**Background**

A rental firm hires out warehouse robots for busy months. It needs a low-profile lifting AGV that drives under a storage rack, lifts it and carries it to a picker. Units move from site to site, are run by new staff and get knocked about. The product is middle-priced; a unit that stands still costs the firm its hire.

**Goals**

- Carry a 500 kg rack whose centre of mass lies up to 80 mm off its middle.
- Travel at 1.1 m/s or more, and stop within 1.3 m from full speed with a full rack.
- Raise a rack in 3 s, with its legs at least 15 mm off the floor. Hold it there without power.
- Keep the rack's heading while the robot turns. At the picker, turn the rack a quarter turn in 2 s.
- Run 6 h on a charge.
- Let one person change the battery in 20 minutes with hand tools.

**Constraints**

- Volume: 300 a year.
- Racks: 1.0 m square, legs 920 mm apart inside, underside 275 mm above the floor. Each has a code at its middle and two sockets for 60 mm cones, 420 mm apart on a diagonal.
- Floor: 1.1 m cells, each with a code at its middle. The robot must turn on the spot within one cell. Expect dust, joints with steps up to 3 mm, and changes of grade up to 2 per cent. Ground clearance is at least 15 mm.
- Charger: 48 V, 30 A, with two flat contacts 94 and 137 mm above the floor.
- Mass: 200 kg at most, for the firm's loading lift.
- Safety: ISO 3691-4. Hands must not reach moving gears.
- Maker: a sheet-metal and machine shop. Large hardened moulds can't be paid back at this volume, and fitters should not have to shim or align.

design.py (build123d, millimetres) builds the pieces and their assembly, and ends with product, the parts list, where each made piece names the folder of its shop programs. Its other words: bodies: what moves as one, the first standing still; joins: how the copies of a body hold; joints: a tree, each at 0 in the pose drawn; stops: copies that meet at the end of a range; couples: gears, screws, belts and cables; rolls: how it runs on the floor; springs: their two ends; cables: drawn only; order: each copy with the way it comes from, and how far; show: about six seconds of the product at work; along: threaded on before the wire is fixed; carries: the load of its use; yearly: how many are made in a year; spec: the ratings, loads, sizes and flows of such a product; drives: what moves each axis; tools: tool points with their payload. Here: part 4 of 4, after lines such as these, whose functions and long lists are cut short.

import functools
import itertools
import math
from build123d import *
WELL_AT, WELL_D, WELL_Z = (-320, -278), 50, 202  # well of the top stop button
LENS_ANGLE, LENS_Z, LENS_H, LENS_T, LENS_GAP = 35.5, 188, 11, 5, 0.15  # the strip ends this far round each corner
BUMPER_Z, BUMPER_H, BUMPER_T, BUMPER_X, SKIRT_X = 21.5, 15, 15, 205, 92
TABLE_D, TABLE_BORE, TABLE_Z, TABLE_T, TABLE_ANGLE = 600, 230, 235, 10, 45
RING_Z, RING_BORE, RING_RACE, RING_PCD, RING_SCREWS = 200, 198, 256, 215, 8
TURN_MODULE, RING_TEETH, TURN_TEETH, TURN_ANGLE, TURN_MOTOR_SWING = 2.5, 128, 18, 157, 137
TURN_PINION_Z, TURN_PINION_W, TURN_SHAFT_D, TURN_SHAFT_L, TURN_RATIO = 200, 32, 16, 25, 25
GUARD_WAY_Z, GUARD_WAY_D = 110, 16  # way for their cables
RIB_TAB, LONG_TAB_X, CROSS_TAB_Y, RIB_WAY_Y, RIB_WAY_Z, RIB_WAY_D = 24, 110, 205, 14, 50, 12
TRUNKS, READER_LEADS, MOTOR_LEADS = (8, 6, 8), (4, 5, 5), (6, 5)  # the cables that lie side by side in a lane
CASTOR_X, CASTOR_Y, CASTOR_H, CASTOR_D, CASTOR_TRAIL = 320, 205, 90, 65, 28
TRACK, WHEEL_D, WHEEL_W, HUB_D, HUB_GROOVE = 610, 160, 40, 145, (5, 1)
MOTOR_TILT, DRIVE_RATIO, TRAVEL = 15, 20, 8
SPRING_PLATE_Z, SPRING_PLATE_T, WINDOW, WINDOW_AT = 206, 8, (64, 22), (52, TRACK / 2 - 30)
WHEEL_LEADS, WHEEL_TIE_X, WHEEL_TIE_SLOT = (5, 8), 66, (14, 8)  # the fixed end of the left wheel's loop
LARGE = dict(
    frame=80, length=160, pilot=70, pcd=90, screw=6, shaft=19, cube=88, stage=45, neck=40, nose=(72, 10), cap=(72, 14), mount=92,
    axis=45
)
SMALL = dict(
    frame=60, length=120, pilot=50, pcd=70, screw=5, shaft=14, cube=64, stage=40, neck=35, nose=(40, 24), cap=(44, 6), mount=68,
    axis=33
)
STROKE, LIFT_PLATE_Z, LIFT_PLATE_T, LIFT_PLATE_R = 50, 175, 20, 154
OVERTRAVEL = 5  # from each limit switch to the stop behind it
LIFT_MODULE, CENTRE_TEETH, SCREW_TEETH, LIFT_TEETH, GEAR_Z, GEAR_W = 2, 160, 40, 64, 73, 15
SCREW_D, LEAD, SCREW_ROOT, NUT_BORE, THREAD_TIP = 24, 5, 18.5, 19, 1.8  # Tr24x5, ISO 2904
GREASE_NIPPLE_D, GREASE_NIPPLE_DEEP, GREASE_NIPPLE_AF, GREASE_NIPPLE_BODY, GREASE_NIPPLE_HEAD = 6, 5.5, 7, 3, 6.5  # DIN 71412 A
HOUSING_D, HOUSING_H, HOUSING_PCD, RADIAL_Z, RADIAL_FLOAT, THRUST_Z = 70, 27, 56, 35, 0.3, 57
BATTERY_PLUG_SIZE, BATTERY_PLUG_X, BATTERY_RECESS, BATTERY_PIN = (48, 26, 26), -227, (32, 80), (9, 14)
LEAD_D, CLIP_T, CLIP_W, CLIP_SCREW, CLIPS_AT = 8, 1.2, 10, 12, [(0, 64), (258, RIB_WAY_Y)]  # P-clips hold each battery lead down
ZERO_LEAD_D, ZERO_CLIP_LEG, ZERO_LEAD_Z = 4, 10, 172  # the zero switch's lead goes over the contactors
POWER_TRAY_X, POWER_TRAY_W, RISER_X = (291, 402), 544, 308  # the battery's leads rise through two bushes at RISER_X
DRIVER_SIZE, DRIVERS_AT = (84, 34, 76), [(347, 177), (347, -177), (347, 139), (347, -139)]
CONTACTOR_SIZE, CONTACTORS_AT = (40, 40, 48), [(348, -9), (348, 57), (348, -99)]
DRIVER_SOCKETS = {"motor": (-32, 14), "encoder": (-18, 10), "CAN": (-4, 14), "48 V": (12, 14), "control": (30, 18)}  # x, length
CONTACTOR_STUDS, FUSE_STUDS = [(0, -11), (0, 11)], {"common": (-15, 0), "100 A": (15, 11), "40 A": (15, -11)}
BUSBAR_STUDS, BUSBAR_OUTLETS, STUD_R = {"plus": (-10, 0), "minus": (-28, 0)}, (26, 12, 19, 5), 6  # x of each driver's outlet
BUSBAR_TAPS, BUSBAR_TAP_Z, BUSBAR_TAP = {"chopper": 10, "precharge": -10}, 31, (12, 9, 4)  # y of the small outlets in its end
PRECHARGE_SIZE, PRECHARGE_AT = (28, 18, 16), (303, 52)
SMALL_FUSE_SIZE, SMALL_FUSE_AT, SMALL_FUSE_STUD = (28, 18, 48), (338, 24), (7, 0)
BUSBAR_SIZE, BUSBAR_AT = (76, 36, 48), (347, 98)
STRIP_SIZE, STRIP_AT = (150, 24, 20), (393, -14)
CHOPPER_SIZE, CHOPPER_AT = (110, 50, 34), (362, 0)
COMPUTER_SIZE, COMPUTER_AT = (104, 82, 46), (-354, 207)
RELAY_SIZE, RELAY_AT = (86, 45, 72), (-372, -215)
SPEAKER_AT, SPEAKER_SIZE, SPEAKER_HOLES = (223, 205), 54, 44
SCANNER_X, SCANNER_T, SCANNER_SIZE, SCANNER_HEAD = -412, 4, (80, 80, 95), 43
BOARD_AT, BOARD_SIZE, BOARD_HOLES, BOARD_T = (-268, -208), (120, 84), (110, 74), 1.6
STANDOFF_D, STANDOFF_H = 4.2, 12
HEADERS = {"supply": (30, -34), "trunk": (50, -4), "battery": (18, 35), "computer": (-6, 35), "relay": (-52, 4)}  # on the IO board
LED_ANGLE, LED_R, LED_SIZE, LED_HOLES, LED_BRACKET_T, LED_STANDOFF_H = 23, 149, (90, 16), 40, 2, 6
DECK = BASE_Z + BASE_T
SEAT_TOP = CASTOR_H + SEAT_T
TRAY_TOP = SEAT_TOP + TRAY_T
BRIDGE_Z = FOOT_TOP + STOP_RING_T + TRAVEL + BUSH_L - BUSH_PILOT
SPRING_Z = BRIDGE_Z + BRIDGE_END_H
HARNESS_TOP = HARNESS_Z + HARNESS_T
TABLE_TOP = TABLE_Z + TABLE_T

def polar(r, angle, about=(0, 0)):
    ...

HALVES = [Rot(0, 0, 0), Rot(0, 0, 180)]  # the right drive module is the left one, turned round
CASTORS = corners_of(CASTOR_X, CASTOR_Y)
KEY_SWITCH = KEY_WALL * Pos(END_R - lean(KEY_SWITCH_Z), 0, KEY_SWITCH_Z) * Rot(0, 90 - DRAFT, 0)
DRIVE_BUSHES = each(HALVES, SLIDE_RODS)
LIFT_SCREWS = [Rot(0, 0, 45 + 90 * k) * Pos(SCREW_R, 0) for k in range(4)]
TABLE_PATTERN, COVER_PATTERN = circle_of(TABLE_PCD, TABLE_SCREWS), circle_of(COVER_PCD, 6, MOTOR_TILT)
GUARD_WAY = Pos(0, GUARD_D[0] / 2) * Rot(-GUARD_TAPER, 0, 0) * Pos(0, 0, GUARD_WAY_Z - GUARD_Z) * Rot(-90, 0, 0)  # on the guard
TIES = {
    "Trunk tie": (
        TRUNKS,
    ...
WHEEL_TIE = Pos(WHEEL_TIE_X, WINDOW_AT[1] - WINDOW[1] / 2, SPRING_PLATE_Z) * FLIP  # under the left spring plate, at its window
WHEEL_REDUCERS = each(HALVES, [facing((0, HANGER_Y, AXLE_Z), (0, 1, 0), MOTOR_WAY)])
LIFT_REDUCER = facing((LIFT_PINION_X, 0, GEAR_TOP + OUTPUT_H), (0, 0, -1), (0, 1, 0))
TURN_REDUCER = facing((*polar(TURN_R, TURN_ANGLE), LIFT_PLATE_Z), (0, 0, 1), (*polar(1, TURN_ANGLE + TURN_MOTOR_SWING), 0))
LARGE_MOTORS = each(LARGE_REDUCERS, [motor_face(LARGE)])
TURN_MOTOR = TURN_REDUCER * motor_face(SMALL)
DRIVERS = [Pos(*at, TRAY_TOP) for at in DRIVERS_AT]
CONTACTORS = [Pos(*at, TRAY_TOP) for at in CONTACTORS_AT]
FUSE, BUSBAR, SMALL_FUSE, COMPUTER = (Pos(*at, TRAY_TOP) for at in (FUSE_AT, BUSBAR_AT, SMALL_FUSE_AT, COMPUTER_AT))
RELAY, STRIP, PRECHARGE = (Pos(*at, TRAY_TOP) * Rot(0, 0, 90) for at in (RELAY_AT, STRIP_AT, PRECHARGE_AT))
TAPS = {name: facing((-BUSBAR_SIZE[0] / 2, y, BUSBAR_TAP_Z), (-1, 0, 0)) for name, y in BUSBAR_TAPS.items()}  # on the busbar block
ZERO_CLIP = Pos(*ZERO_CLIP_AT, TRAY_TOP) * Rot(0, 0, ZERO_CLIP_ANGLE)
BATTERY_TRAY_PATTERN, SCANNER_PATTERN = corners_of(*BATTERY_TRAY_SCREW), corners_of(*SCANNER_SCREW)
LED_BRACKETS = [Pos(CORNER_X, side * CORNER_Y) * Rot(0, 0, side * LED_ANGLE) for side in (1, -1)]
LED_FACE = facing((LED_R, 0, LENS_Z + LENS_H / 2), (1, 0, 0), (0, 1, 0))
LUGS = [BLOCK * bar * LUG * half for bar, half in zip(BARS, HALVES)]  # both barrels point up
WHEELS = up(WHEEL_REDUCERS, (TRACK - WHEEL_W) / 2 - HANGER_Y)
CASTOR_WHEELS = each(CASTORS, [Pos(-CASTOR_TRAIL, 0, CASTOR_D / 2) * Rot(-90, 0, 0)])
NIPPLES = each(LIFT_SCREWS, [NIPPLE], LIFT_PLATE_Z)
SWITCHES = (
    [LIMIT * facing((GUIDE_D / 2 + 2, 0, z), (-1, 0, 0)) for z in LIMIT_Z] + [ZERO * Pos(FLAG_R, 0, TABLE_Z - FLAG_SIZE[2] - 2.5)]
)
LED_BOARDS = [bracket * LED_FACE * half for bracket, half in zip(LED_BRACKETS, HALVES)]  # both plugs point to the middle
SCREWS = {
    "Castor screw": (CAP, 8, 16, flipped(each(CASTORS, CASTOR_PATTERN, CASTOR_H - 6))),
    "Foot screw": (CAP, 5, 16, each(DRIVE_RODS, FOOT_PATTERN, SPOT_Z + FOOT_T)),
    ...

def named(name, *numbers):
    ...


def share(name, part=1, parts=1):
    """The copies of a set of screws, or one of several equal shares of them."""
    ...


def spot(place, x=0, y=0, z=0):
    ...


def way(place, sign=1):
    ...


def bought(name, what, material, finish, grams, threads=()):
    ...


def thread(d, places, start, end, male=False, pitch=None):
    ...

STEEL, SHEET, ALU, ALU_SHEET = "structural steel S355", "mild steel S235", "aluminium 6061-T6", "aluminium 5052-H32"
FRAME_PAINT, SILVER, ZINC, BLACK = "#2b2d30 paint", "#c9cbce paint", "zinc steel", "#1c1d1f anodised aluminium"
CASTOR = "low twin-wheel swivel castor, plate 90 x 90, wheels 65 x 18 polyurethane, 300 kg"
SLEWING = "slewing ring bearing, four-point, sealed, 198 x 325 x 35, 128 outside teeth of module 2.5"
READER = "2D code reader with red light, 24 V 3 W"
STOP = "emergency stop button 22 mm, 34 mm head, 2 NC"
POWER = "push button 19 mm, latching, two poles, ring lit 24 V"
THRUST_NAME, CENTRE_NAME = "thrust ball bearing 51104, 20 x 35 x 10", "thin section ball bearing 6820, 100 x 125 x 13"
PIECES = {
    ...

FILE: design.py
    **bought("Castor wheel", CASTOR, "polyurethane on an iron core", "#9c2f26 plastic", 420),
    **bought(
        "Linear bush", "linear ball bush 16 x 32 x 103, triple length, flange and pilot, two ball cages 66 apart, 1230 N",
        "bearing steel 100Cr6", "ground steel", 410
    ),
    **bought("Guide bush", "wrapped plain bush 25 x 28 x 20, ISO 3547, steel back with PTFE lining", SHEET, "tin", 19),
    **bought(
        "Grease nipple", "grease nipple M6, DIN 71412 A, straight", "zinc steel", ZINC, 3.1,
        thread(GREASE_NIPPLE_D, [Pos()], -GREASE_NIPPLE_DEEP, 0, True)
    ),
    **bought("Buffer", "rubber buffer 20 x 12, stud M6", "rubber NR", "black rubber", 12, thread(6, [Pos()], 0, -12, True)),
    "Radial bearing inner": {"bought": "BEARING 6004"},
    "Radial bearing outer": {"bought": "BEARING 6004"},
    **bought("Centre bearing inner", CENTRE_NAME, "bearing steel 100Cr6", "ground steel", 120),
    **bought("Centre bearing outer", CENTRE_NAME, "bearing steel 100Cr6", "ground steel", 190),
    **bought("Thrust bearing seat", THRUST_NAME, "bearing steel 100Cr6", "ground steel", 14.4),
    **bought("Thrust bearing balls", THRUST_NAME, "bearing steel 100Cr6 balls in a pressed steel cage", "bright steel", 9.8),
    **bought("Thrust bearing washer", THRUST_NAME, "bearing steel 100Cr6", "ground steel", 14.8),
    **bought("Slewing ring inner", SLEWING, "alloy steel 42CrMo4", "blackened steel", 5600),
    **bought(
        "Slewing ring outer", SLEWING, "alloy steel 42CrMo4", "blackened steel", 6100,
        thread(5, TABLE_PATTERN, TABLE_Z - RING_Z, TABLE_Z - RING_Z - 15)
    ),
    **bought("Key", "parallel key DIN6885 A 6 x 6 x 14, steel C45", "steel C45", "bright steel", 3.59),
    **bought("Circlip", "shaft circlip DIN 471 20 x 1.2, groove 19 x 1.3", "spring steel", "blackened steel", 1.4),
    **bought("Pinion washer", "large washer DIN 9021 M6", SHEET, ZINC, 2.8),
    **bought(
        "Flag screw", "slotted countersunk screw DIN 963 M8x20", "stainless steel 304", "stainless steel", 8.5,
        thread(8, [Pos()], -3.25, -20, True)
    ),
    "Dowel": {"bought": "ISO2338 6x50"},
    "Hanger dowel": {"bought": "ISO2338 5x20"},
    "LED standoff": {"bought": f"STANDOFF M3x{LED_STANDOFF_H}"},
    "Standoff": {"bought": f"STANDOFF M3x{STANDOFF_H}"},
    "Switch nut": {"bought": "ISO4035 M12x1"},
    **bought(
        "Proximity switch", "inductive proximity switch M12, 4 mm, PNP, NO and NC, 24 V", "brass", "chrome", 25,
        thread(12, [Pos()], 0, -38, True, 1)
    ),
    **bought("Reader", READER, "aluminium A380", "black paint", 180),
    **bought("Reader bezel", READER, "aluminium A380", "aluminium", 3),
    **bought(
        "Battery",
        "lithium iron phosphate battery pack 48 V 30 Ah, 100 A, 200 A for 10 s, with protection board, thermistors, built-in 125 A "
        "fuse, main contactor on a remote switch, and a fused 8 A outlet behind it",
        "steel case", "#1f3f73 paint", 14500
    ),
    **bought(
        "Battery plug", "blind-mate battery connector, two poles 125 A, floating by 1.5 mm", "PBT-GF30 V0", "black plastic", 90
    ),
    **bought("Strap pad", "self-adhesive EPDM foam tape 50 x 6", "foam EPDM", "black rubber", 9),
    **bought("Cable bush", "push-in flanged rubber cable bush, hole 12, bore 8.5, 10 long", "rubber", "black rubber", 1.6),
    **bought("Cable clip", "nylon P-clip 8 mm, 10 wide, M4, black", "PA6", "black plastic", 0.75),
    **bought("Zero clip", "nylon P-clip 4 mm, 10 wide, M4, black", "PA6", "black plastic", 0.5),
    **{
        name: bought(name, "nylon cable tie, 3.6 wide and 140 long, black", "PA6", "black plastic", 0.7)[name]
        for name in (*TIES, "Wheel tie")
    },
    **bought("Guard grommet", "rubber grommet, hole 16, bore 12, for 1.5 mm sheet", "rubber", "black rubber", 1.4),
    **bought(
        "Servo driver", "servo driver 48 V, 25 A, 60 A peak, CAN, with 24 V logic, brake and quick-stop inputs, safe torque off "
        "and an encoder output", "aluminium", "#30343a paint", 380
    ),
    **bought("Precharge resistor", "aluminium-housed resistor 22 ohm 25 W", "aluminium", "#c9a43a anodised aluminium", 20),
    **bought(
        "Brake chopper", "shunt regulator 48 V, acts at 60 V, with built-in resistor 2.2 ohm, 1.6 kW for 2 s, and thermal switch",
        "aluminium", "aluminium", 380
    ),
    **bought("Precharge fuse", "fuse holder with a stud and a 0.8 A time-lag fuse, 80 V DC", "PBT-GF30 V0", "black plastic", 35),
    **bought("Contactor", "sealed DC contactor 100 A, coil 24 V, mirror contact", "PBT-GF30 V0", "black plastic", 190),
    **bought(
        "Main fuse", "fuse block with a common stud and bolt-down fuses of 100 A and 40 A, 80 V", "PBT-GF30 V0", "#b3261e plastic",
        170
    ),
    **bought(
        "Busbar block", "two-pole distribution block 125 A with six outlets on time-lag fuses: four of 40 A, 10 A and 0.8 A",
        "PA6 V0", "grey plastic", 280
    ),
    **bought("Terminal strip", "pluggable terminal strip, two rows of 28 ways, 10 A", "PA6 V0", "grey plastic", 130),
    **bought(
        "Computer", "fanless navigation computer 24 V 20 W with CAN and a two-aerial radio", "aluminium", "#3c4046 paint", 700
    ),
    **bought(
        "Safety relay",
        "programmable two-channel safety relay 24 V with speed monitor for two encoders, inputs for stop buttons, 8k2 edges, "
        "scanner and switches, six field-select outputs, one instant and four delayed 4 A outputs",
        "PA6 V0", "#e8c21a plastic", 300
    ),
    **bought("Converter", "DC converter 48 V to 24 V, 200 W, two fused 4 A outputs", "aluminium", "aluminium", 330),
    **bought("Gyro", "inertial unit 24 V 1 W", "aluminium", "#c8641e paint", 50),
    **bought("Speaker", "alarm speaker 24 V 3 W with built-in voice module", "ABS", "black plastic", 80),
    **bought(
        "Scanner",
        "safety laser scanner, IEC 61496 type 3, 80 x 80 x 95, 24 V 6 W, 5 m, with switched field sets and two monitored outputs",
        "aluminium A380", "black paint", 800, thread(4, SCANNER_PATTERN, 0, 9)
    ),
    **bought("Cable lug", "crimp ring terminal 6 mm2, M4", "copper", "tin", 4),
    **bought("Charging plug", "two-pole battery connector 50 A, flanged", "PC V0", "#c4c6c4 plastic", 45),
    **bought(
        "Dock sensor", "infrared docking receiver M12, 24 V", "PC", "#4a0d12 plastic", 15, thread(12, [Pos()], 0, -20, True, 1)
    ),
    **bought("Power button", POWER, "stainless steel 304", "stainless steel", 24, thread(19, [Pos()], 0, -14, True, 1)),
    **bought("Button light", POWER, "PC", "#4aa3ff plastic", 0.3),
    **bought(
        "Key switch", "key switch 19 mm, three positions, sprung to the middle", "stainless steel 304", "stainless steel", 30,
        thread(19, [Pos()], 0, -14, True, 1)
    ),
    **bought("Button nut", "panel nut M19 x 1", "brass", "chrome", 3, thread(19, [Pos()], 0, 3, pitch=1)),
    **bought("Stop body", STOP, "PA6", "black plastic", 35, thread(22, [Pos()], 0, -14, True, 1.5)),
    **bought("Stop head", STOP, "PA6", "#cf3a30 plastic", 10),
    **bought("Stop nut", "panel nut M22 x 1.5", "PA6", "black plastic", 2, thread(22, [Pos()], 0, 5, pitch=1.5)),
    **bought(
        "Bumper", "safety edge 15 x 15, self-adhesive, with 8k2 contact strip, bent to shape", "rubber EPDM", "black rubber", 210
    ),
    **{name: {"bought": f"{head} M{d}x{length}"} for name, (head, d, length, _) in SCREWS.items()},
}
for name in ("Block screw", "Bar screw", "Reader screw", "Table screw"):
    PIECES[name]["finish"] = "stainless steel"

SIDES, FOUR = ((1, "left"), (2, "right")), (1, 2, 3, 4)
TIE_COPIES = [copy for name, (_, places) in TIES.items() for copy in named(name, *range(1, len(places) + 1))]
UP, DOWN, PLUS_X, MINUS_X = [0, 0, 1], [0, 0, -1], [1, 0, 0], [-1, 0, 0]

BODIES = {
    "frame": ["Base plate-1"],
    "lift": [
        "Lift plate-1", "Bore liner-1", "Bore sleeve-1", "Slewing ring inner-1", "Small reducer-1", "Small servo-1",
        "Pinion hood-1", "Zero bracket-1", "Proximity switch-3", *named("Lift nut", *FOUR), *named("Grease nipple", *FOUR),
        *named("Guide sleeve", 1, 2), *named("Guide bush", *FOUR), *named("Dowel", 1, 2), *named("Switch nut", 5, 6),
        *share("Guide screw"), *share("Hood screw"), *share("Nut screw"), *share("Ring screw"), *share("Small reducer screw"),
        *share("Small servo screw"), *share("Zero screw"), "Ring guard-1", *share("Ring guard screw"),
    ],
    "turntable": [
        "Top plate-1", "Slewing ring outer-1", *named("Pad", *FOUR), *named("Locating pin", 1, 2), *named("Flag", 1, 2),
        *named("Flag screw", *FOUR), *share("Table screw")
    ],
    "turn pinion": ["Turn pinion-1", "Small output-1", "Pinion washer-1", "Turn pinion screw-1"],
    "turn rotor": ["Small rotor-1", "Small input-1", "Hub screw-4"],
    "centre gear": ["Centre gear-1", "Centre bearing outer-1"],
    "lift pinion": ["Lift pinion-1", "Large output-3", *share("Lift pinion screw")],
    "lift rotor": ["Large rotor-3", "Large input-3", "Hub screw-3"],
}


def hinge(name, on, place, axis=None):
    return {"name": name, "type": "hinge", "on": on, "moves": name, "at": spot(place), "axis": axis or way(place)}

JOINTS = [
    {
        "name": "lift", "type": "slide", "on": "frame", "moves": "lift", "at": [0, 0, LIFT_PLATE_Z], "axis": UP,
        "range": [-OVERTRAVEL, STROKE + OVERTRAVEL]
    },
    hinge("turntable", "lift", Pos(0, 0, TABLE_Z)),
    hinge("turn pinion", "lift", TURN_REDUCER),
    hinge("turn rotor", "lift", TURN_MOTOR),
    hinge("centre gear", "frame", Pos(0, 0, GEAR_Z)),
    hinge("lift pinion", "frame", LIFT_REDUCER, UP),
    hinge("lift rotor", "frame", LARGE_MOTORS[2]),
]
STOPS_MET = [
    {"joint": "lift", "at": -OVERTRAVEL, "between": ["Lift nut-1", "Lift screw-1"]},
    {"joint": "lift", "at": STROKE + OVERTRAVEL, "between": ["Guide sleeve-1", "Stop cap-1"]},
]
COUPLES = [
    {
        "follows": "turn pinion", "drive": "turntable", "ratio": -RING_TEETH / TURN_TEETH,
        "between": ["Turn pinion-1", "Slewing ring outer-1"]
    },
    {
        "follows": "turn rotor", "drive": "turn pinion", "ratio": TURN_RATIO, "between": ["Small input-1", "Small output-1"],
        "unit": True
    },
    {"follows": "screw 1", "drive": "lift", "ratio": -360 / LEAD, "between": ["Lift screw-1", "Lift nut-1"]},
    {
        "follows": "centre gear", "drive": "screw 1", "ratio": -SCREW_TEETH / CENTRE_TEETH,
        "between": ["Centre gear-1", "Screw gear-1"]
    },
    *(
        {
            "follows": f"screw {k}", "drive": "centre gear", "ratio": -CENTRE_TEETH / SCREW_TEETH,
            "between": [f"Screw gear-{k}", "Centre gear-1"]
        }
        for k in FOUR[1:]
    ),
    {
        "follows": "lift pinion", "drive": "centre gear", "ratio": -CENTRE_TEETH / LIFT_TEETH,
        "between": ["Lift pinion-1", "Centre gear-1"]
    },
    {
        "follows": "lift rotor", "drive": "lift pinion", "ratio": DRIVE_RATIO, "between": ["Large input-3", "Large output-3"],
        "unit": True
    },
]
JOINS = [
    *(
        [copy, "Base plate-1", "weld"]
        for copy in [*named("Long rib", 1, 2), *named("Cross rib", 1, 2), *named("Castor seat", *FOUR), *named("Bumper rail", 1, 2)]
    ),
    *([f"Castor seat-{k}", f"Cross rib-{rib}", "weld"] for k, rib in zip(FOUR, (1, 2, 2, 1))),
    *([f"Long rib-{i}", f"Cross rib-{j}", "weld"] for i in (1, 2) for j in (1, 2)),
    *([f"Bumper-{k}", f"Bumper rail-{k}", "glue"] for k in (1, 2)),
    *([f"Side skirt-{k}", f"Bumper rail-{rail}", "glue"] for k, rail in zip(FOUR, (1, 2, 2, 1))),
    *([copy, "Harness plate-1", "tie"] for copy in TIE_COPIES),
    ["Wheel tie-1", "Spring plate-1", "tie"],
    *([copy, "Top plate-1", "glue"] for copy in named("Pad", *FOUR)),
    *([copy, "Control tray-1", "press"] for copy in named("Standoff", *FOUR)),
    *([f"LED standoff-{k}", f"LED bracket-{(k + 1) // 2}", "press"] for k in FOUR),
    *([f"Hanger dowel-{k}", f"Bridge-{(k + 1) // 2}", "press"] for k in FOUR),
    *([f"Cable bush-{k}", f"Cross rib-{(k + 1) // 2}", "press"] for k in FOUR),
    *([copy, "Power tray-1", "press"] for copy in named("Cable bush", 5, 6)),
    *([f"Lift rod-{k}", f"Lift foot-{k}", "press"] for k in (1, 2)),
    *([f"Guide bush-{k}", f"Guide sleeve-{(k + 1) // 2}", "press"] for k in FOUR),
    *([f"Stop ring-{k}", f"Drive rod-{rod}", "press"] for k, rod in zip(FOUR, (1, 2, 4, 5))),
    *([copy, "Lift plate-1", "press"] for copy in named("Dowel", 1, 2)),
    *([f"Large input-{k}", f"Large rotor-{k}", "clamp"] for k in (1, 2, 3)),
    ["Small input-1", "Small rotor-1", "clamp"],
    ["Centre bearing outer-1", "Centre gear-1", "press"],
    ["Guard grommet-1", "Bore guard-1", "snap"],
    ["Bore sleeve-1", "Bore liner-1", "glue"],
    ["Strap pad-1", "Battery strap-1", "glue"],
    ["Light lens-1", "Shell-1", "glue"],
]
SPRINGS = []

for k, place in zip(FOUR, LIFT_SCREWS):
    BODIES[f"screw {k}"] = [
        f"{name}-{k}" for name in ("Lift screw", "Screw gear", "Key", "Circlip", "Radial bearing inner", "Thrust bearing washer")
    ]
    BODIES[f"thrust cage {k}"] = [f"Thrust bearing balls-{k}"]
    JOINTS += [hinge(f"{name} {k}", "frame", place * Pos(0, 0, THRUST_Z)) for name in ("screw", "thrust cage")]
    JOINS.append([f"Radial bearing outer-{k}", f"Bearing housing-{k}", "press"])
    JOINS += [[f"Radial bearing inner-{k}", f"Lift screw-{k}", "press"], [f"Circlip-{k}", f"Lift screw-{k}", "snap"]]

for k, place, wheel in zip(FOUR, CASTORS, CASTOR_WHEELS):
    BODIES[f"castor {k}"], BODIES[f"castor wheel {k}"] = [f"Castor fork-{k}"], [f"Castor wheel-{k}"]
    JOINTS += [hinge(f"castor {k}", "frame", place * Pos(0, 0, CASTOR_H - 14)), hinge(f"castor wheel {k}", f"castor {k}", wheel)]

for k, side in SIDES:
    slide = f"{side} suspension"
    BODIES[slide] = [
        *(f"{name}-{k}" for name in ("Bridge", "Hanger", "Buffer", "Large reducer", "Large servo")),
        *named("Linear bush", 2 * k - 1, 2 * k), *named("Hanger dowel", 2 * k - 1, 2 * k), *share("Bush screw", k, 2),
        *share("Hanger screw", k, 2), *share("Large reducer screw", k, 3), *share("Large servo screw", k, 3),
    ]
    BODIES[f"{side} wheel"] = [
        *(f"{name}-{k}" for name in ("Wheel hub", "Tread", "Wheel cover", "Large output")), *share("Wheel screw", k, 2),
        *share("Cover screw", k, 2),
    ]
    BODIES[f"{side} rotor"] = [f"Large rotor-{k}", f"Large input-{k}", f"Hub screw-{k}"]
    JOINTS += [  # a wheel drops below the castors only over a dip in the floor
        {
            "name": slide, "type": "slide", "on": "frame", "moves": slide, "at": spot(HALVES[k - 1], 0, TRACK / 2, BRIDGE_Z),
            "axis": UP, "range": [-TRAVEL, TRAVEL]
        },
        hinge(f"{side} wheel", slide, WHEELS[k - 1] * Pos(0, 0, WHEEL_W / 2), [0, 1, 0]),
        hinge(f"{side} rotor", slide, LARGE_MOTORS[k - 1]),
    ]
    STOPS_MET += [
        {"joint": slide, "at": -TRAVEL, "between": [f"Linear bush-{2 * k}", f"Stop ring-{2 * k}"]},
        {"joint": slide, "at": TRAVEL, "between": [f"Buffer-{k}", f"Spring plate-{k}"]},
    ]
    COUPLES.append(
        {
            "follows": f"{side} rotor", "drive": f"{side} wheel", "ratio": DRIVE_RATIO,
            "between": [f"Large input-{k}", f"Large output-{k}"], "unit": True
        }
    )
    JOINS.append([f"Tread-{k}", f"Wheel hub-{k}", "overmould"])
    for j in (2 * k - 1, 2 * k):
        SPRINGS.append(
            {
                "copy": f"Spring-{j}", "from": [slide, spot(DRIVE_BUSHES[j - 1], z=SPRING_Z)],
                "to": ["frame", spot(DRIVE_BUSHES[j - 1], z=SPRING_PLATE_Z)]
            }
        )


def cable(d, colour, *corners, moving=None):
    """A cable along straight runs, with bends of a little over three diameters at the corners.
    moving: (body, corners) for a start on a moving body, from which it hangs in a free loop to the first corner."""
    through = []
    for body, points in [*([moving] if moving else []), ("frame", corners)]:
        points = [Vector(p) for p in points]
        ways = [(b - a).normalized() for a, b in zip(points, points[1:])]
        stops = [(points[0], ways[0])]
        for corner, before, after in zip(points[1:], ways, ways[1:]):
            back = 3.15 * d * math.tan(math.radians(before.get_angle(after)) / 2)
            stops += [(corner - before * back, before), (corner + after * back, after)]
        stops.append((points[-1], ways[-1]))
        kept = [stop for k, stop in enumerate(stops) if k == 0 or (stop[0] - stops[k - 1][0]).length > 1]
        through += [[body, [round(v, 2) for v in p], [round(v, 3) for v in heading]] for p, heading in kept]
    return {"d": d, "finish": f"{colour} rubber", "through": through}


def motor_lead(motor, size, lane, start, end):
    """A straight run along a servo from one of its two plugs; start and end are measured from the plug's middle."""
    return [spot(motor, size["frame"] / 2 + 7, 10 * lane, 42 - size["length"] + z) for z in (start, end)]


def into_driver(k, socket, z, aside=0):
    """Down from height z into a socket on top of a servo driver."""
    x, y = DRIVERS_AT[k][0] + DRIVER_SOCKETS[socket][0] + aside, DRIVERS_AT[k][1]
    return (x, y, z), (x, y, TRAY_TOP + DRIVER_SIZE[2] + 8)


def link(colour, a, b, socket, aside):
    """A loop from one driver's socket to the next one's."""
    return cable(4, colour, *into_driver(a, socket, LINK_Z, aside)[::-1], *into_driver(b, socket, LINK_Z, aside))


def stud(place, at):
    return spot(place, *at, STUD_Z - TRAY_TOP)


def onto_stud(start, end):
    """Where a lead that comes from `start` meets the side of the stud at `end`."""
    return tuple(Vector(end) + (Vector(start) - Vector(end)).normalized() * STUD_R)


def jumper(d, a, b):
    return cable(d, "red", onto_stud(b, a), onto_stud(a, b))


def over_stud(at, z):
    """Down from height z onto the top of a stud."""
    return (at[0], at[1], z), (at[0], at[1], STUD_Z + 4)


def strip_top(x, y, z):
    """Down from height z into the terminal strip's upper row."""
    return (x, y, z), (x, y, TRAY_TOP + STRIP_SIZE[2])


def strip_front(x, y, z):
    """From height z under the power tray, up at x in front of it, and into the terminal strip's front row."""
    return (x, y, z), (x, y, ROW_Z), (STRIP_X, y, ROW_Z)


def into_board(name, z):
    """Down from height z into a header of the IO board."""
    x, y = BOARD_AT[0] + HEADERS[name][0], BOARD_AT[1] + HEADERS[name][1]
    return (x, y, z), (x, y, SEAT_TOP + STANDOFF_H + BOARD_T + 10)


def battery_lead(colour, side, end):
    """From the plug through both ribs, round the hollow axle, under both clips and up through the power tray."""
    y, wide, low = side * RIB_WAY_Y, side * CLIPS_AT[0][1], DECK + CLIP_T + LEAD_D / 2
    top = (RISER_X, y, STUD_Z)
    return cable(
        LEAD_D, colour, (BATTERY_PLUG_X + BATTERY_PLUG_SIZE[1] / 2, y, RIB_WAY_Z), (-160, y, RIB_WAY_Z), (-70, wide, low),
        (70, wide, low), (160, y, RIB_WAY_Z), (205, y, RIB_WAY_Z), (240, y, low), (RISER_X, y, low), top, onto_stud(top, end)
    )


def feed(k, z):
    """A driver's own twin cable from its fused outlet on the busbar block."""
    x, y = BUSBAR_AT[0] + BUSBAR_OUTLETS[k], BUSBAR_AT[1]
    return cable(6, "red", (x, y, TRAY_TOP + BUSBAR_SIZE[2] + 8), (x, y, z), *into_driver(k, "48 V", z))


def in_tie(name, tie, k, along=0, above=0):
    """The middle of a bundle's k-th cable, `along` the lane from one of its ties."""
    bundle, places = TIES[name]
    return spot(places[tie], along, sum(bundle[:k]) + bundle[k] / 2, HARNESS_TOP + bundle[k] / 2 + above)


def in_wheel_tie(k):
    """The straight run of the left wheel's k-th cable under the spring plate, through its tie and past the third rod."""
    return [spot(WHEEL_TIE, along, sum(WHEEL_LEADS[:k]) + WHEEL_LEADS[k] / 2, WHEEL_LEADS[k] / 2) for along in (-4, 64)]


def trunk(k, colour, strip_y, rise_y, rise_z, *end):
    """From the terminal strip under the power tray, along the harness plate and round two lift screws, then up and on to `end`."""
    (_, y, z), x = in_tie("Trunk tie", 0, k), in_tie("Trunk tie", -1, k)[0]
    return cable(
        TRUNKS[k], colour, *strip_front(431, strip_y, 62)[::-1], (265, y - 16 + k, 62), (207, y - 14 + k, z), (168 + 2 * k, y, z),
        (x, y, z), (x, rise_y, z), (x, rise_y, rise_z), *end
    )


def round_screw(k):
    """The corners that take a cable of the readers' bundle through both its ties."""
    (_, y, z), slant = in_tie("Reader tie", 0, k), in_tie("Reader tie", 1, k)
    return (slant[0] + slant[1] - y, y, z), in_tie("Reader tie", 1, k, 20)


STUD_Z, COMPUTER_X = TRAY_TOP + CONTACTOR_SIZE[2] + 6, COMPUTER_AT[0] + COMPUTER_SIZE[0] / 2
RELAY_X, RELAY_BACK = RELAY_AT[0] + RELAY_SIZE[1] / 2, RELAY_AT[0] - RELAY_SIZE[1] / 2
STRIP_X, ROW_Z = STRIP_AT[0] + STRIP_SIZE[1] / 2, TRAY_TOP + STRIP_SIZE[2] / 2
LINK_Z, BUMPER_TOP = TRAY_TOP + DRIVER_SIZE[2] + 22, BUMPER_Z + BUMPER_H
FIRST, SECOND, CHARGE = ([stud(place, at) for at in CONTACTOR_STUDS] for place in CONTACTORS)
FUSED = {name: stud(FUSE, at) for name, at in FUSE_STUDS.items()}
BUS = {name: stud(BUSBAR, at) for name, at in BUSBAR_STUDS.items()}
BUS |= {name: spot(BUSBAR * tap, z=BUSBAR_TAP[2]) for name, tap in TAPS.items()}
BETWEEN = stud(SMALL_FUSE, SMALL_FUSE_STUD)

# Rails
#   The power button's first pole is wired straight to the battery's remote socket, and closes the contactor inside the battery.
#     With the button out, plug, leads, studs and the 8 A outlet are all dead. Its second pole tells the IO board.
#   48 V, 100 A, 16 mm2: the battery's own 125 A fuse -> its plug -> 100 A fuse -> contactors 1 and 2 in series -> busbar block.
#     Minus runs straight to the block. Contactor 1 closes first, and the drivers charge through the resistor across contactor 2.
#     Each of the resistor's leads has a 0.8 A time-lag fuse, which the 2.2 A into a shorted bus blows.
#   48 V, 6 mm2: one twin cable and one 40 A time-lag fuse to each driver (25 A, 60 A peak). Both wheels at their peak draw 103 A
#     for a second or two. A loaded stop sends up to 380 J back to the battery or, if that is full, to the brake chopper.
#   48 V, 1 mm2: busbar block -> 10 A time-lag fuse -> brake chopper. Its thermal switch opens the contactors through the relay.
#   48 V, 30 A, 6 mm2: charging bars -> contactor 3, open until the robot has docked -> 40 A fuse -> battery.
#   The shrouded hand plug goes straight to that fuse, so that (button in) it charges a flat battery and leaves the bars dead.
#   24 V, 2 x 4 A: the battery's outlet -> converter. One output feeds the IO board, which fuses each branch. The other goes through
#     the safety relay's cable and the terminal strip to the drivers' logic (0.8 A), and over the relay's contacts to the four
#     brakes (1.7 A) and to contactors 1 and 2 (0.3 A). Drivers and encoders so stay alive through a stop.
# Loads and signals
#   Left, right, lift and turn servo: drivers 1 to 4, each by a motor cable (three phases and brake) and an encoder cable.
#   Drivers: CAN from the computer through IO board, signal trunk and terminal strip, then from driver to driver. A yellow control
#     cable from the strip brings each one its logic supply, its brake supply, quick stop and both channels of safe torque off.
#   Both stop buttons, both bumpers and the scanner: two channels each to the safety relay. Any of them starts a stop of category 1
#     (IEC 60204-1): quick stop at once, so that the motors ramp down; at standstill, or after 2 s at the latest, safe torque off
#     and the brakes. If the encoders show no ramp, these follow at once. Buttons and bumpers then also drop contactors 1 and 2,
#     whose mirror contacts the relay reads back. The IO board's permit is 24 V when given; the board can only withhold it.
#   Scanner fields: the relay reads both wheels' encoders (green leads from drivers 1 and 2, and the green trunk) and both outputs
#     of the lower lift limit (yellow trunk), and picks the field over three pairs of select lines. In doubt it picks the largest.
#       lift down: 0.78 m wide, so that it passes between a rack's legs, 0.92 m apart; 0.8 m long, or 0.15 m under 0.3 m/s
#       lift up: 1.1 m wide, from just ahead of the rack's own legs; 1.5 m long, or 0.3 m under 0.3 m/s. The controller keeps to
#         1.1 m/s then, and the relay stops the robot above 1.15 m/s
#       wheels opposed, or at rest: out to 0.62 m from the turning axis, inside the 0.65 m at which the legs pass
#     Each has a longer warning field, at which the computer slows down. A stop by the scanner doesn't latch: 2 s after the field
#     is clear the speaker warns and the robot goes on (ISO 3691-4).
#   Key switch, to the safety relay: turned right it resets a stop by button or bumper. Held left it lifts both wheel brakes, with
#     the torque still off and whatever the bumpers say, so that the robot can be pushed clear.
#   Lift limits, zero switch, dock sensor: inputs of the IO board. The limits are wired to open, so a broken lead stops the lift.
#     LED boards, button lamp, speaker, contactor 3: its outputs.
#   Stop button and key switch in the shell have loops of spare cable, so that the shell can be lifted and then unplugged at the
#     relay.
#   Readers and gyro: the computer, supply and data in one cable each. The scanner sends it its data, and has its supply from the
#     relay. Battery management: CAN to the IO board.
CABLES = [
    # 48 V
    battery_lead("red", -1, FUSED["common"]),
    battery_lead("black", 1, BUS["minus"]),
    *(
        jumper(LEAD_D, a, b)
        for a, b in ((FUSED["100 A"], FIRST[0]), (FIRST[1], BETWEEN), (BETWEEN, SECOND[0]), (SECOND[1], BUS["plus"]))
    ),
    cable(
        2, "red", spot(SMALL_FUSE, -SMALL_FUSE_SIZE[0] / 2, 3, 31), (316, 27, 135),
        *(spot(PRECHARGE, -8, 0, z) for z in (31, PRECHARGE_SIZE[2]))
    ),
    cable(2, "red", *(spot(PRECHARGE, 8, 0, z) for z in (PRECHARGE_SIZE[2], 31)), (294, 74, 135), (294, 88, 135), BUS["precharge"]),
    *(feed(k, z) for k, z in enumerate((215, 215, 208, 208))),
    cable(5, "red", (350, 55, 60), (350, 108, 60), (284, 108, 60), (284, 108, 135), BUS["chopper"]),
    # Charging
    jumper(5, CHARGE[1], FUSED["40 A"]),
    cable(5, "red", spot(LUGS[1], 19, 0, 4), (426, -42, STUD_Z), bend := (398, CHARGE[0][1], STUD_Z), onto_stud(bend, CHARGE[0])),
    cable(5, "black", spot(LUGS[0], 19, 0, 4), (426, 42, 180), (319, 55, 180), *over_stud(BUS["minus"], 180)),
    cable(
        5, "red", (408, 84, 90.5), (388, 84, 90.5), (388, -60, 90.5), (414, -112, 90.5), (414, -112, 182),
        *over_stud(FUSED["40 A"], 182)
    ),
    cable(5, "black", (408, 84, 73.5), (284, 98, 73.5), bend := (284, 98, STUD_Z), onto_stud(bend, BUS["minus"])),
    # Motors and encoders
    cable(
        WHEEL_LEADS[1], "orange", *in_wheel_tie(1), (176, 258, 208), (285, 258, 214), *into_driver(0, "motor", 214),
        moving=("left suspension", motor_lead(LARGE_MOTORS[0], LARGE, 1, 11, 60))
    ),
    cable(
        WHEEL_LEADS[0], "green", *in_wheel_tie(0), (150, 267, 205), (338, 267, 205), *into_driver(0, "encoder", 205),
        moving=("left suspension", motor_lead(LARGE_MOTORS[0], LARGE, -1, 11, 60))
    ),
    cable(
        8, "orange", (210, -296, 187), (266, -296, 187), (290, -240, 214), *into_driver(1, "motor", 214),
        moving=("right suspension", motor_lead(LARGE_MOTORS[1], LARGE, 1, 11, 16))
    ),
    cable(
        5, "green", (210, -281, 180), (280, -281, 180), (338, -250, 205), *into_driver(1, "encoder", 205),
        moving=("right suspension", motor_lead(LARGE_MOTORS[1], LARGE, -1, 11, 16))
    ),
    cable(8, "orange", *motor_lead(LARGE_MOTORS[2], LARGE, 1, 11, 143), (271, 104, 218), *into_driver(2, "motor", 218)),
    cable(
        5, "green", *motor_lead(LARGE_MOTORS[2], LARGE, -1, 11, 154), (271, 93, 207), (329, 93, 207),
        *into_driver(2, "encoder", 207)
    ),
    *(
        cable(
            MOTOR_LEADS[k], colour, *(in_tie("Motor tie", 0, k, *at) for at in ((-50, 12), (-30, 12), (-9, 0), (14, 0))),
            (165, y + 28, 132), (235, y, 132), (x, y, 132), (x, y, 209), *into_driver(3, socket, 209),
            moving=("lift", motor_lead(TURN_MOTOR, SMALL, 2 * k - 1, -11, -42))
        )
        for k, (colour, socket, x, y) in enumerate((("orange", "motor", 262, -94), ("green", "encoder", 285, -84)))
    ),
    *(
        cable(3, "green", spot(driver, DRIVER_SIZE[0] / 2, 0, 42), spot(driver, 52, 0, 42), *strip_top(399, y, TRAY_TOP + 42))
        for driver, y in zip(DRIVERS, (44, -84))
    ),
    # CAN and control from driver to driver
    cable(4, "violet", *strip_top(399, -72, 204)[::-1], (396, -198, 204), *into_driver(1, "CAN", 204, -3)),
    *(link("violet", a, b, "CAN", aside) for a, b, aside in ((1, 3, 3), (3, 2, -3), (2, 0, 3))),
    *(cable(4, "yellow", *strip_top(391, y, LINK_Z)[::-1], *into_driver(k, "control", LINK_Z, -4)) for k, y in ((3, -80), (2, 56))),
    *(link("yellow", a, b, "control", 4) for a, b in ((3, 1), (2, 0))),
    # Power button, 24 V and the three trunks
    cable(
        4, "red", (417, 95, 133), (417, 119, 133), (417, 119, 48), (235, 119, 48), in_tie("Lead tie", 1, 0, -50), *round_screw(0),
        (-200, 150, 150), (-236, 150, 150), (-236, 128, 150)
    ),
    cable(3, "grey", (412, 87, 133), (400, 87, 133), (400, 61, 118)),
    cable(5, "red", (-236, -128, 89), (-236, -175, 89), (-236, -175, 72)),
    cable(5, "red", (-232, -240, 72), (-232, -240, 89), (-232, -285, 89), (-232, -285, 140), *into_board("supply", 140)),
    cable(
        4, "red", (-214, -240, 72), (-214, -240, 86), (-214, -290, 86), (-214, -290, 152), (-300, -230, 152), (RELAY_X, -230, 152)
    ),
    cable(4, "violet", (-250, -128, 150), *into_board("battery", 150)),
    cable(
        6, "grey", spot(COMPUTER, 36, 0, COMPUTER_SIZE[2] + 8), spot(COMPUTER, 36, 0, 84), (-394, 160, 188), (-394, -162, 188),
        *into_board("computer", 188)
    ),
    cable(4, "yellow", (RELAY_X, -204, 140), *into_board("relay", 140)),
    trunk(0, "yellow", -83, -192, 166, (RELAY_X, -192, 166)),
    trunk(1, "green", -75, -182, 166, (RELAY_X, -182, 166)),
    trunk(2, "grey", -67, -164, 150, *into_board("trunk", 150)),
    # Stop buttons, key switch, bumpers, scanner, the chopper's thermal switch and contactors
    cable(
        4, "yellow", (*WELL_AT, WELL_Z - 34), (*WELL_AT, 153), (-275, -312, 153), (-160, -312, 153), (-160, -312, 185),
        (-265, -300, 185), (-320, -224, 165), (RELAY_X, -224, 165)
    ),
    cable(4, "yellow", (424, 130, 144.5), (424, 130, ROW_Z), (424, 57, ROW_Z), (STRIP_X, 57, ROW_Z)),
    cable(
        4, "yellow", spot(KEY_SWITCH, z=-30), (-403, -138, 149), (-403, -138, 60), (-409, -182, 60), (-409, -182, 150),
        (RELAY_BACK, -182, 150)
    ),
    cable(
        3, "yellow", (-256, -334, BUMPER_TOP), (-256, -334, 55), (-256, -295, 55), (-256, -295, 142), (-320, -236, 142),
        (RELAY_X, -236, 142)
    ),
    cable(3, "yellow", (423, -237, BUMPER_TOP), (423, -237, 54), (391, -200, 54), (391, -120, 54), *strip_front(418, -57, 54)),
    cable(6, "yellow", (-418, -SCANNER_SIZE[1] / 2, 62), (-418, -196, 62), (-418, -196, 125), (RELAY_BACK, -196, 125)),
    cable(3, "yellow", (CHOPPER_AT[0] + CHOPPER_SIZE[1] / 2, -33, 55), *strip_front(418, -33, 55)),
    *(cable(3, "yellow", (368, y, 135), *strip_top(385, y, 135)) for y in (-9, 50, -85)),
    # Switches, lights and speaker
    cable(3, "grey", (422, 0, 59), (410, 0, 59), (410, 0, 138), *strip_top(390, 0, 138)),
    *(
        cable(
            3, "grey", *(spot(bracket * LED_FACE, -side * x, 0, 4.5) for x in (44, 55)), (412, side * 150, LENS_Z + LENS_H / 2),
            *strip_top(402, side * 30, LENS_Z + LENS_H / 2)
        )
        for side, bracket in zip((1, -1), LED_BRACKETS)
    ),
    cable(4, "grey", spot(SWITCHES[0], z=-45), spot(SWITCHES[0], z=-62), (205, 180, 90), (262, 80, 78), *strip_front(420, 14, 78)),
    cable(
        4, "grey", spot(SWITCHES[1], z=-45), spot(SWITCHES[1], z=-66), (178, 205, 100), (215, 178, 94), (266, 84, 78),
        *strip_front(420, 25, 78)
    ),
    *(
        cable(
            1.5, colour, *((SPEAKER_AT[0] + k, SPEAKER_AT[1], z) for z in (64, 86)), (250 + k, 150, 86), (272 + k, 90 + k, 78),
            *strip_front(420, 35 + k, 78)
        )
        for colour, k in (("red", 1), ("black", -1))
    ),
    cable(
        ZERO_LEAD_D, "grey",
        *(spot(ZERO_CLIP, 0, along, CLIP_T + ZERO_LEAD_D / 2 + above) for along, above in ((-32, 6), (-12, 0), (20, 0))),
        spot(ZERO_CLIP, 0, 20, ZERO_LEAD_Z - TRAY_TOP), *strip_top(388, -70, ZERO_LEAD_Z),
        moving=("lift", [spot(SWITCHES[2], z=-45), spot(SWITCHES[2], z=-60), (206, -110, 164.5)])
    ),
    # Readers, gyro and scanner to the computer
    cable(
        5, "black", (2.7, 23, 190), (2.7, 45, 190), (2.7, 45, GUARD_WAY_Z), (2.7, 100, GUARD_WAY_Z),
        in_tie("Reader tie", 0, 1, -80), *round_screw(1), (-235, 179, 122), (COMPUTER_X, 179, 122)
    ),
    cable(
        5, "black", (-2.7, 23, GUARD_WAY_Z), (-2.7, 94, GUARD_WAY_Z), in_tie("Reader tie", 0, 2, -80), *round_screw(2),
        (-238, 171, 122), (COMPUTER_X, 171, 122)
    ),
    cable(3, "grey", (-240, 192, 58), (-240, 192, 72), (-256, 150, 86), (-256, 150, 138), (-280, 175, 138), (COMPUTER_X, 175, 138)),
    cable(
        5, "black", (-423, SCANNER_SIZE[1] / 2, 62), (-423, 176, 62), (-423, 176, 125), (COMPUTER_X - COMPUTER_SIZE[0], 176, 125)
    ),
]


def put(names, heading=UP, travel=60, **more):
    return {"put": [names] if isinstance(names, str) else list(names), "from": list(heading), "travel": travel, **more}


def drive(names):
    """Steps that drive these screws, one for each way that they point."""
    ways = {}
    for copy in names:
        name, _, k = copy.rpartition("-")
        ways.setdefault((tuple(way(SCREWS[name][3][int(k) - 1])), SCREWS[name][2] + 2), []).append(copy)
    return [put(group, heading, travel) for (heading, travel), group in ways.items()]


def aside(name, first, *steps, heading=UP, travel=250):
    """A group that is built on the bench, from the copies `first` on, and then put in."""
    return [{"group": name, "steps": [{"put": first}, *steps]}, put(f"@{name}", heading, travel)]


def servo_steps(prefix, k, motor, screws):
    hub = k if prefix == "Large" else 4
    return [
        put([f"{prefix} servo-{k}", f"{prefix} rotor-{k}"], way(motor, -1)), *drive(screws),
        put(f"Hub screw-{hub}", way(SCREWS["Hub screw"][3][hub - 1]))
    ]


def reducer_parts(prefix, k):
    return [f"{prefix} {part}-{k}" for part in ("reducer", "output", "input")]


def drive_module(k, side):
    out = way(WHEEL_REDUCERS[k - 1])
    return aside(
        f"{side} drive", reducer_parts("Large", k),
        *servo_steps("Large", k, LARGE_MOTORS[k - 1], share("Large servo screw", k, 3)),
        put(f"Hanger-{k}", out), *drive(share("Large reducer screw", k, 3)),
        *aside(
            f"{side} bridge", [f"Bridge-{k}"], put(named("Hanger dowel", 2 * k - 1, 2 * k), way(WHEEL_REDUCERS[k - 1], -1), 15),
            heading=out, travel=60
        ),
        *drive(share("Hanger screw", k, 2)),
        put(named("Linear bush", 2 * k - 1, 2 * k), DOWN), *drive(share("Bush screw", k, 2)), put(f"Buffer-{k}"),
        *aside(f"{side} wheel", [f"Wheel hub-{k}"], {"put": [f"Tread-{k}"], "in_place": "poured"}, heading=out, travel=60),
        *drive(share("Wheel screw", k, 2)), put(f"Wheel cover-{k}", out), *drive(share("Cover screw", k, 2)),
    )


def lift_unit(k):
    """Housing, bearings, screw, gear and nut are built on the bench, greased with No. 2 lithium grease, and go in and out as one.
    The nut is run down onto the collar, which puts all four at one height whatever the phase of thread, key and teeth. The unit is
    set in with the nut's holes where the lift plate has them; its gear meshes within a tooth of that, which is 0.125 of lift."""
    return [
        *aside(
            f"lift unit {k}", [f"Bearing housing-{k}"], put([f"Radial bearing inner-{k}", f"Radial bearing outer-{k}"], DOWN, 20),
            put([f"Thrust bearing {part}-{k}" for part in ("seat", "balls", "washer")]),
            *aside(
                f"spindle {k}", [f"Lift screw-{k}"], put(f"Key-{k}", [*polar(1, 90 * k - 45), 0], 10), put(f"Screw gear-{k}", DOWN)
            ),
            put(f"Circlip-{k}", DOWN, 10),
            put(f"Lift nut-{k}", travel=100, lead=LEAD, at=spot(LIFT_SCREWS[k - 1])),
            put(f"Grease nipple-{k}", way(NIPPLES[k - 1]), 8),
        ),
        *drive(share("Housing screw", k, 4)),
    ]


def switch_steps(k):
    tip = way(SWITCHES[k - 1])
    nuts = (2 * k - 1, 2 * k) if k < 3 else (2 * k, 2 * k - 1)
    return [
        *aside(
            f"switch {k}", [f"Proximity switch-{k}"], put(f"Switch nut-{nuts[1]}", tip, 45), heading=way(SWITCHES[k - 1], -1),
            travel=35
        ),
        put(f"Switch nut-{nuts[0]}", tip, 17 if k < 3 else 28)
    ]


FEET = named("Rod foot", *range(1, 7)) + named("Lift foot", 1, 2)
RODS = named("Drive rod", *range(1, 7)) + named("Lift rod", 1, 2)
ORDER = [
    # The weldment
    {"put": ["Base plate-1"]},
    put(named("Long rib", 1, 2)), put(named("Cross rib", 1, 2)), put(named("Castor seat", *FOUR)),
    put(named("Bumper rail", 1, 2), DOWN, 20),
    # What stands on its deck
    put("Battery tray-1"), *drive(share("Battery tray screw")),
    put(named("Cable bush", 1, 2), PLUS_X, 12), put(named("Cable bush", 3, 4), MINUS_X, 12),
    put(["Speaker-1", "Brake chopper-1", "Converter-1", "Gyro-1", "Battery plug-1", *named("Cable clip", *FOUR)]),
    *drive(share("Deck screw")),
    # Castors, guide rods and drive modules
    *(put([f"Castor {part}-{k}" for part in ("plate", "fork", "wheel")], DOWN, 100) for k in FOUR), *drive(share("Castor screw")),
    *(
        step
        for k, (foot, copy) in enumerate(zip(FEET, RODS), 1)
        for step in aside(f"rod {k}", [foot], put(copy), *drive([f"Rod screw-{k}"]))
    ),
    *drive(share("Foot screw") + share("Lift foot screw")), put(named("Stop ring", *FOUR), travel=170),
    *(step for k, side in SIDES for step in drive_module(k, side)),
    # Each spring plate is drawn down on three M8 x 120 studs in its rods, which are then changed for its screws one at a time.
    put(named("Spring", *FOUR), travel=70), put(named("Spring plate", 1, 2)), *drive(share("Spring plate screw")),
    # The lift's gear train
    put("Hollow axle-1"), *drive(share("Axle screw")),
    *aside("centre wheel", ["Centre gear-1"], put(["Centre bearing inner-1", "Centre bearing outer-1"], DOWN, 20)),
    *(step for k in FOUR for step in lift_unit(k)),
    put("Limit bracket-1"), *drive(named("Bracket screw", 1, 2)), *switch_steps(1), *switch_steps(2),
    put("Harness plate-1", travel=150), *drive(share("Harness screw")),
    # The ties are looped through their slots now, and drawn tight when the cables are laid.
    {"put": [*TIE_COPIES, "Wheel tie-1"], "in_place": "tied"},
    put("Clamp ring-1"), *aside("guard", ["Bore guard-1"], put("Guard grommet-1", way(GUARD_WAY), 10)),
    *drive(share("Clamp screw", 1, 2)),
    *aside(
        "readers", ["Reader bracket-1"], *(put([f"Reader-{k}", f"Reader bezel-{k}"], PLUS_X, 30) for k in (1, 2)),
        *drive(share("Reader screw"))
    ),
    *drive(share("Clamp screw", 2, 2)),
    *aside(
        "lift drive", ["Motor plate-1"], put(named("Motor post", *FOUR), DOWN), *drive(share("Post screw", 2, 2)),
        *aside(
            "lift motor", reducer_parts("Large", 3), *servo_steps("Large", 3, LARGE_MOTORS[2], share("Large servo screw", 3, 3)),
            travel=60
        ),
        *drive(share("Large reducer screw", 3, 3)), put("Lift pinion-1", DOWN, 80), *drive(share("Lift pinion screw")),
    ),
    *drive(share("Post screw", 1, 2)),
    # Lift plate and slewing ring
    *aside(
        "carriage", ["Lift plate-1"],
        *(
            step
            for k in (1, 2)
            for step in aside(
                f"guide {k}", [f"Guide sleeve-{k}"], put(f"Guide bush-{2 * k - 1}", DOWN, 25), put(f"Guide bush-{2 * k}", UP, 30),
                heading=DOWN, travel=20
            )
        ),
        *drive(share("Guide screw")),
        *aside(
            "turn drive", reducer_parts("Small", 1), *servo_steps("Small", 1, TURN_MOTOR, share("Small servo screw")), heading=DOWN,
            travel=60
        ),
        *drive(share("Small reducer screw")), put("Turn pinion-1"), put("Pinion washer-1"), *drive(share("Turn pinion screw")),
        put("Pinion hood-1"), *drive(share("Hood screw")),
        put("Zero bracket-1"), *drive(share("Zero screw")), *switch_steps(3), put(named("Dowel", 1, 2)),
        put("Ring guard-1"), *drive(share("Ring guard screw")),
    ),
    *drive(share("Nut screw")), put(named("Stop cap", 1, 2)), *drive(share("Stop cap screw")),
    *aside("liner", ["Bore liner-1"], put("Bore sleeve-1", DOWN, 20), travel=120),
    put(["Slewing ring inner-1", "Slewing ring outer-1"]), *drive(share("Ring screw")),
    # Electrics
    *aside("scanner", ["Scanner bracket-1"], put("Scanner-1"), *drive(share("Scanner screw"))),
    *drive(named("Bracket screw", 7, 8)),
    *aside(
        "charging face", ["Panel bracket-1"],
        *aside(
            "contacts", ["Charging block-1"], put(named("Charging bar", 1, 2), PLUS_X), *drive(share("Bar screw")), heading=PLUS_X,
            travel=60
        ),
        *drive(share("Block screw")),
        *(put(f"Cable lug-{k}", way(lug), 10) for k, lug in zip((1, 2), LUGS)), *drive(share("Lug screw")),
        put("Charging plug-1", PLUS_X), *drive(share("Plug screw")), put("Dock sensor-1", PLUS_X), put("Switch nut-7", MINUS_X, 25),
    ),
    *drive(named("Bracket screw", 3, 4, 5, 6)),
    put(["Power button-1", "Button light-1"], PLUS_X), put("Button nut-1", MINUS_X, 35),
    put(["Stop body-1", "Stop head-1"], PLUS_X), put("Stop nut-1", MINUS_X, 40),
    put("End panel-1", PLUS_X), *drive(share("Panel screw")),
    *aside(
        "power", ["Power tray-1"], put(named("Cable bush", 5, 6), travel=12), put(named("Shell post", 1, 2, 3)),
        *drive(share("Shell post screw")), travel=120
    ),
    put("Computer tray-1", travel=120),
    *aside("control", ["Control tray-1"], put(named("Standoff", *FOUR), DOWN, 15)), *drive(share("Tray screw")),
    put(
        [
            *named("Servo driver", *FOUR), *named("Contactor", 1, 2, 3), "Main fuse-1", "Busbar block-1", "Precharge resistor-1",
            "Precharge fuse-1", "Terminal strip-1", "Zero clip-1", "Computer-1", "Safety relay-1"
        ],
        travel=120
    ),
    *drive(share("Unit screw")),
    put("IO board-1"),
    *(
        step
        for k, board in zip((1, 2), LED_BOARDS)
        for step in aside(f"light {k}", [f"LED bracket-{k}"], put(named("LED standoff", 2 * k - 1, 2 * k), way(board, -1), 10))
    ),
    *drive(share("LED bracket screw")),
    *(put(f"LED board-{k}", way(place), 20) for k, place in zip((1, 2), LED_BOARDS)), *drive(share("Board screw")),
    put(named("Far post", 1, 2)), *drive(share("Far post screw")), put(named("Buffer", 3, 4, 5, 6, 7), travel=15),
    # The battery goes in when all is wired. For service top plate, shell and strap come off, and it is lifted straight out.
    put("Battery-1", travel=200), *aside("strap", ["Battery strap-1"], put("Strap pad-1", DOWN), travel=120),
    *drive(share("Strap screw")),
    # Skin
    put("Bumper-1", PLUS_X), put("Bumper-2", MINUS_X), put(named("Side skirt", 1, 2), [0, 1, 0]),
    put(named("Side skirt", 3, 4), [0, -1, 0]),
    put(named("Shell tab", *FOUR)), *drive(share("Tab screw")),
    *aside(
        "cover", ["Shell-1"], put("Light lens-1", PLUS_X), put(["Stop body-2", "Stop head-2"]), put("Stop nut-2", DOWN, 40),
        put("Key switch-1", way(KEY_SWITCH), 35), put("Button nut-2", way(KEY_SWITCH, -1), 35)
    ),
    *drive(share("Shell screw")),
    *aside(
        "table", ["Top plate-1"], put(named("Pad", *FOUR)), put(named("Locating pin", 1, 2)), put(named("Flag", 1, 2), DOWN),
        put(named("Flag screw", *FOUR)), travel=60,
    ),
    *drive(share("Table screw")),
]

PAYLOAD = 500

product = {
    "name": "Low rack-lifting AGV",
    "yearly": 300,
    "pieces": PIECES,
    "bodies": BODIES,
    "joins": JOINS,
    "joints": JOINTS,
    "stops": STOPS_MET,
    "couples": COUPLES,
    "springs": SPRINGS,
    # Wheels: 2.39 N m x 20 x 0.9, and 1.26 m/s at 3000 rpm. Each is pressed down with 720 N whatever the payload; the two grip
    # with 860 N, or 500 N on dust, and a loaded start at 0.2 m/s2 asks 280 N. Loaded, it starts over a floor joint of 1 mm, and
    # crosses those up to 3 mm at 0.3 m/s or more; the floor's grade changes by 2 per cent at most.
    # A stop is a motor ramp of 0.6 m/s2 loaded, from 1.1 m/s, which asks 380 N of the treads downhill, or 2 m/s2 empty. With the 0.15 s that scanner and
    # relay take, it is 1.17 m or 0.59 m long from full speed. The robot drives with the scanner leading. It backs only onto the
    # charger, empty, and the relay holds it to 20 mm/s there: a bumper's 1.5 mm to switch, 50 ms and the ramp take 2.6 of its 5 mm.
    # Lift: 2.39 N m x 12.5 x 0.86 on self-locking screws of efficiency 0.37; its driver holds the peak to 18 kN, which the caps on
    # the rods and the collars on the screws bear. It works over 50 mm; past a switch it has at least 125 ms to stop before it meets them.
    # Turntable: 1.27 N m x 178 x 0.85; its driver holds the peak to twice that, which bends the lift rods 0.1 mm. Its brake holds
    # 265 N m, and stops a rack of 500 kg, 1 m square, from full speed within 30 degrees.
    "drives": [
        *(
            {
                "joint": f"{side} wheel", "by": [f"Large servo-{k}", f"Large rotor-{k}"], "rated": 43, "peak": 120, "speed": 900,
                "brake": True
            }
            for k, side in SIDES
        ),
        {"joint": "lift", "by": ["Large servo-3", "Large rotor-3"], "rated": 11900, "peak": 18000, "speed": 20, "brake": True},
        {"joint": "turntable", "by": ["Small servo-1", "Small rotor-1"], "rated": 190, "peak": 380, "speed": 100, "brake": True},
    ],
    "tools": [{"on": "Top plate-1", "at": [0, 0, TABLE_TOP], "payload_kg": PAYLOAD}],
    "carries": [{"on": named("Pad", *FOUR), "newtons": round(9.81 * PAYLOAD)}],
    "rolls": {
        "along": MINUS_X,
        "wheels": [[f"{side} wheel", f"Tread-{k}"] for k, side in SIDES]
        + [[f"castor wheel {k}", f"Castor wheel-{k}"] for k in FOUR]
    },
    "cables": CABLES,
    "order": ORDER,
    "show": [
        {"move": {"roll": 500}, "seconds": 1},
        {"move": {"lift": STROKE}, "seconds": 2.5},
        {"move": {"turntable": 135, "roll": 900}, "seconds": 1.5},
        {"move": {"lift": 0}, "seconds": 2.5},
    ],
    "spec": {"size": [931, 694, 263], "grams": 160000, "volts": 48, "watts": 210, "run_hours": 6},
}
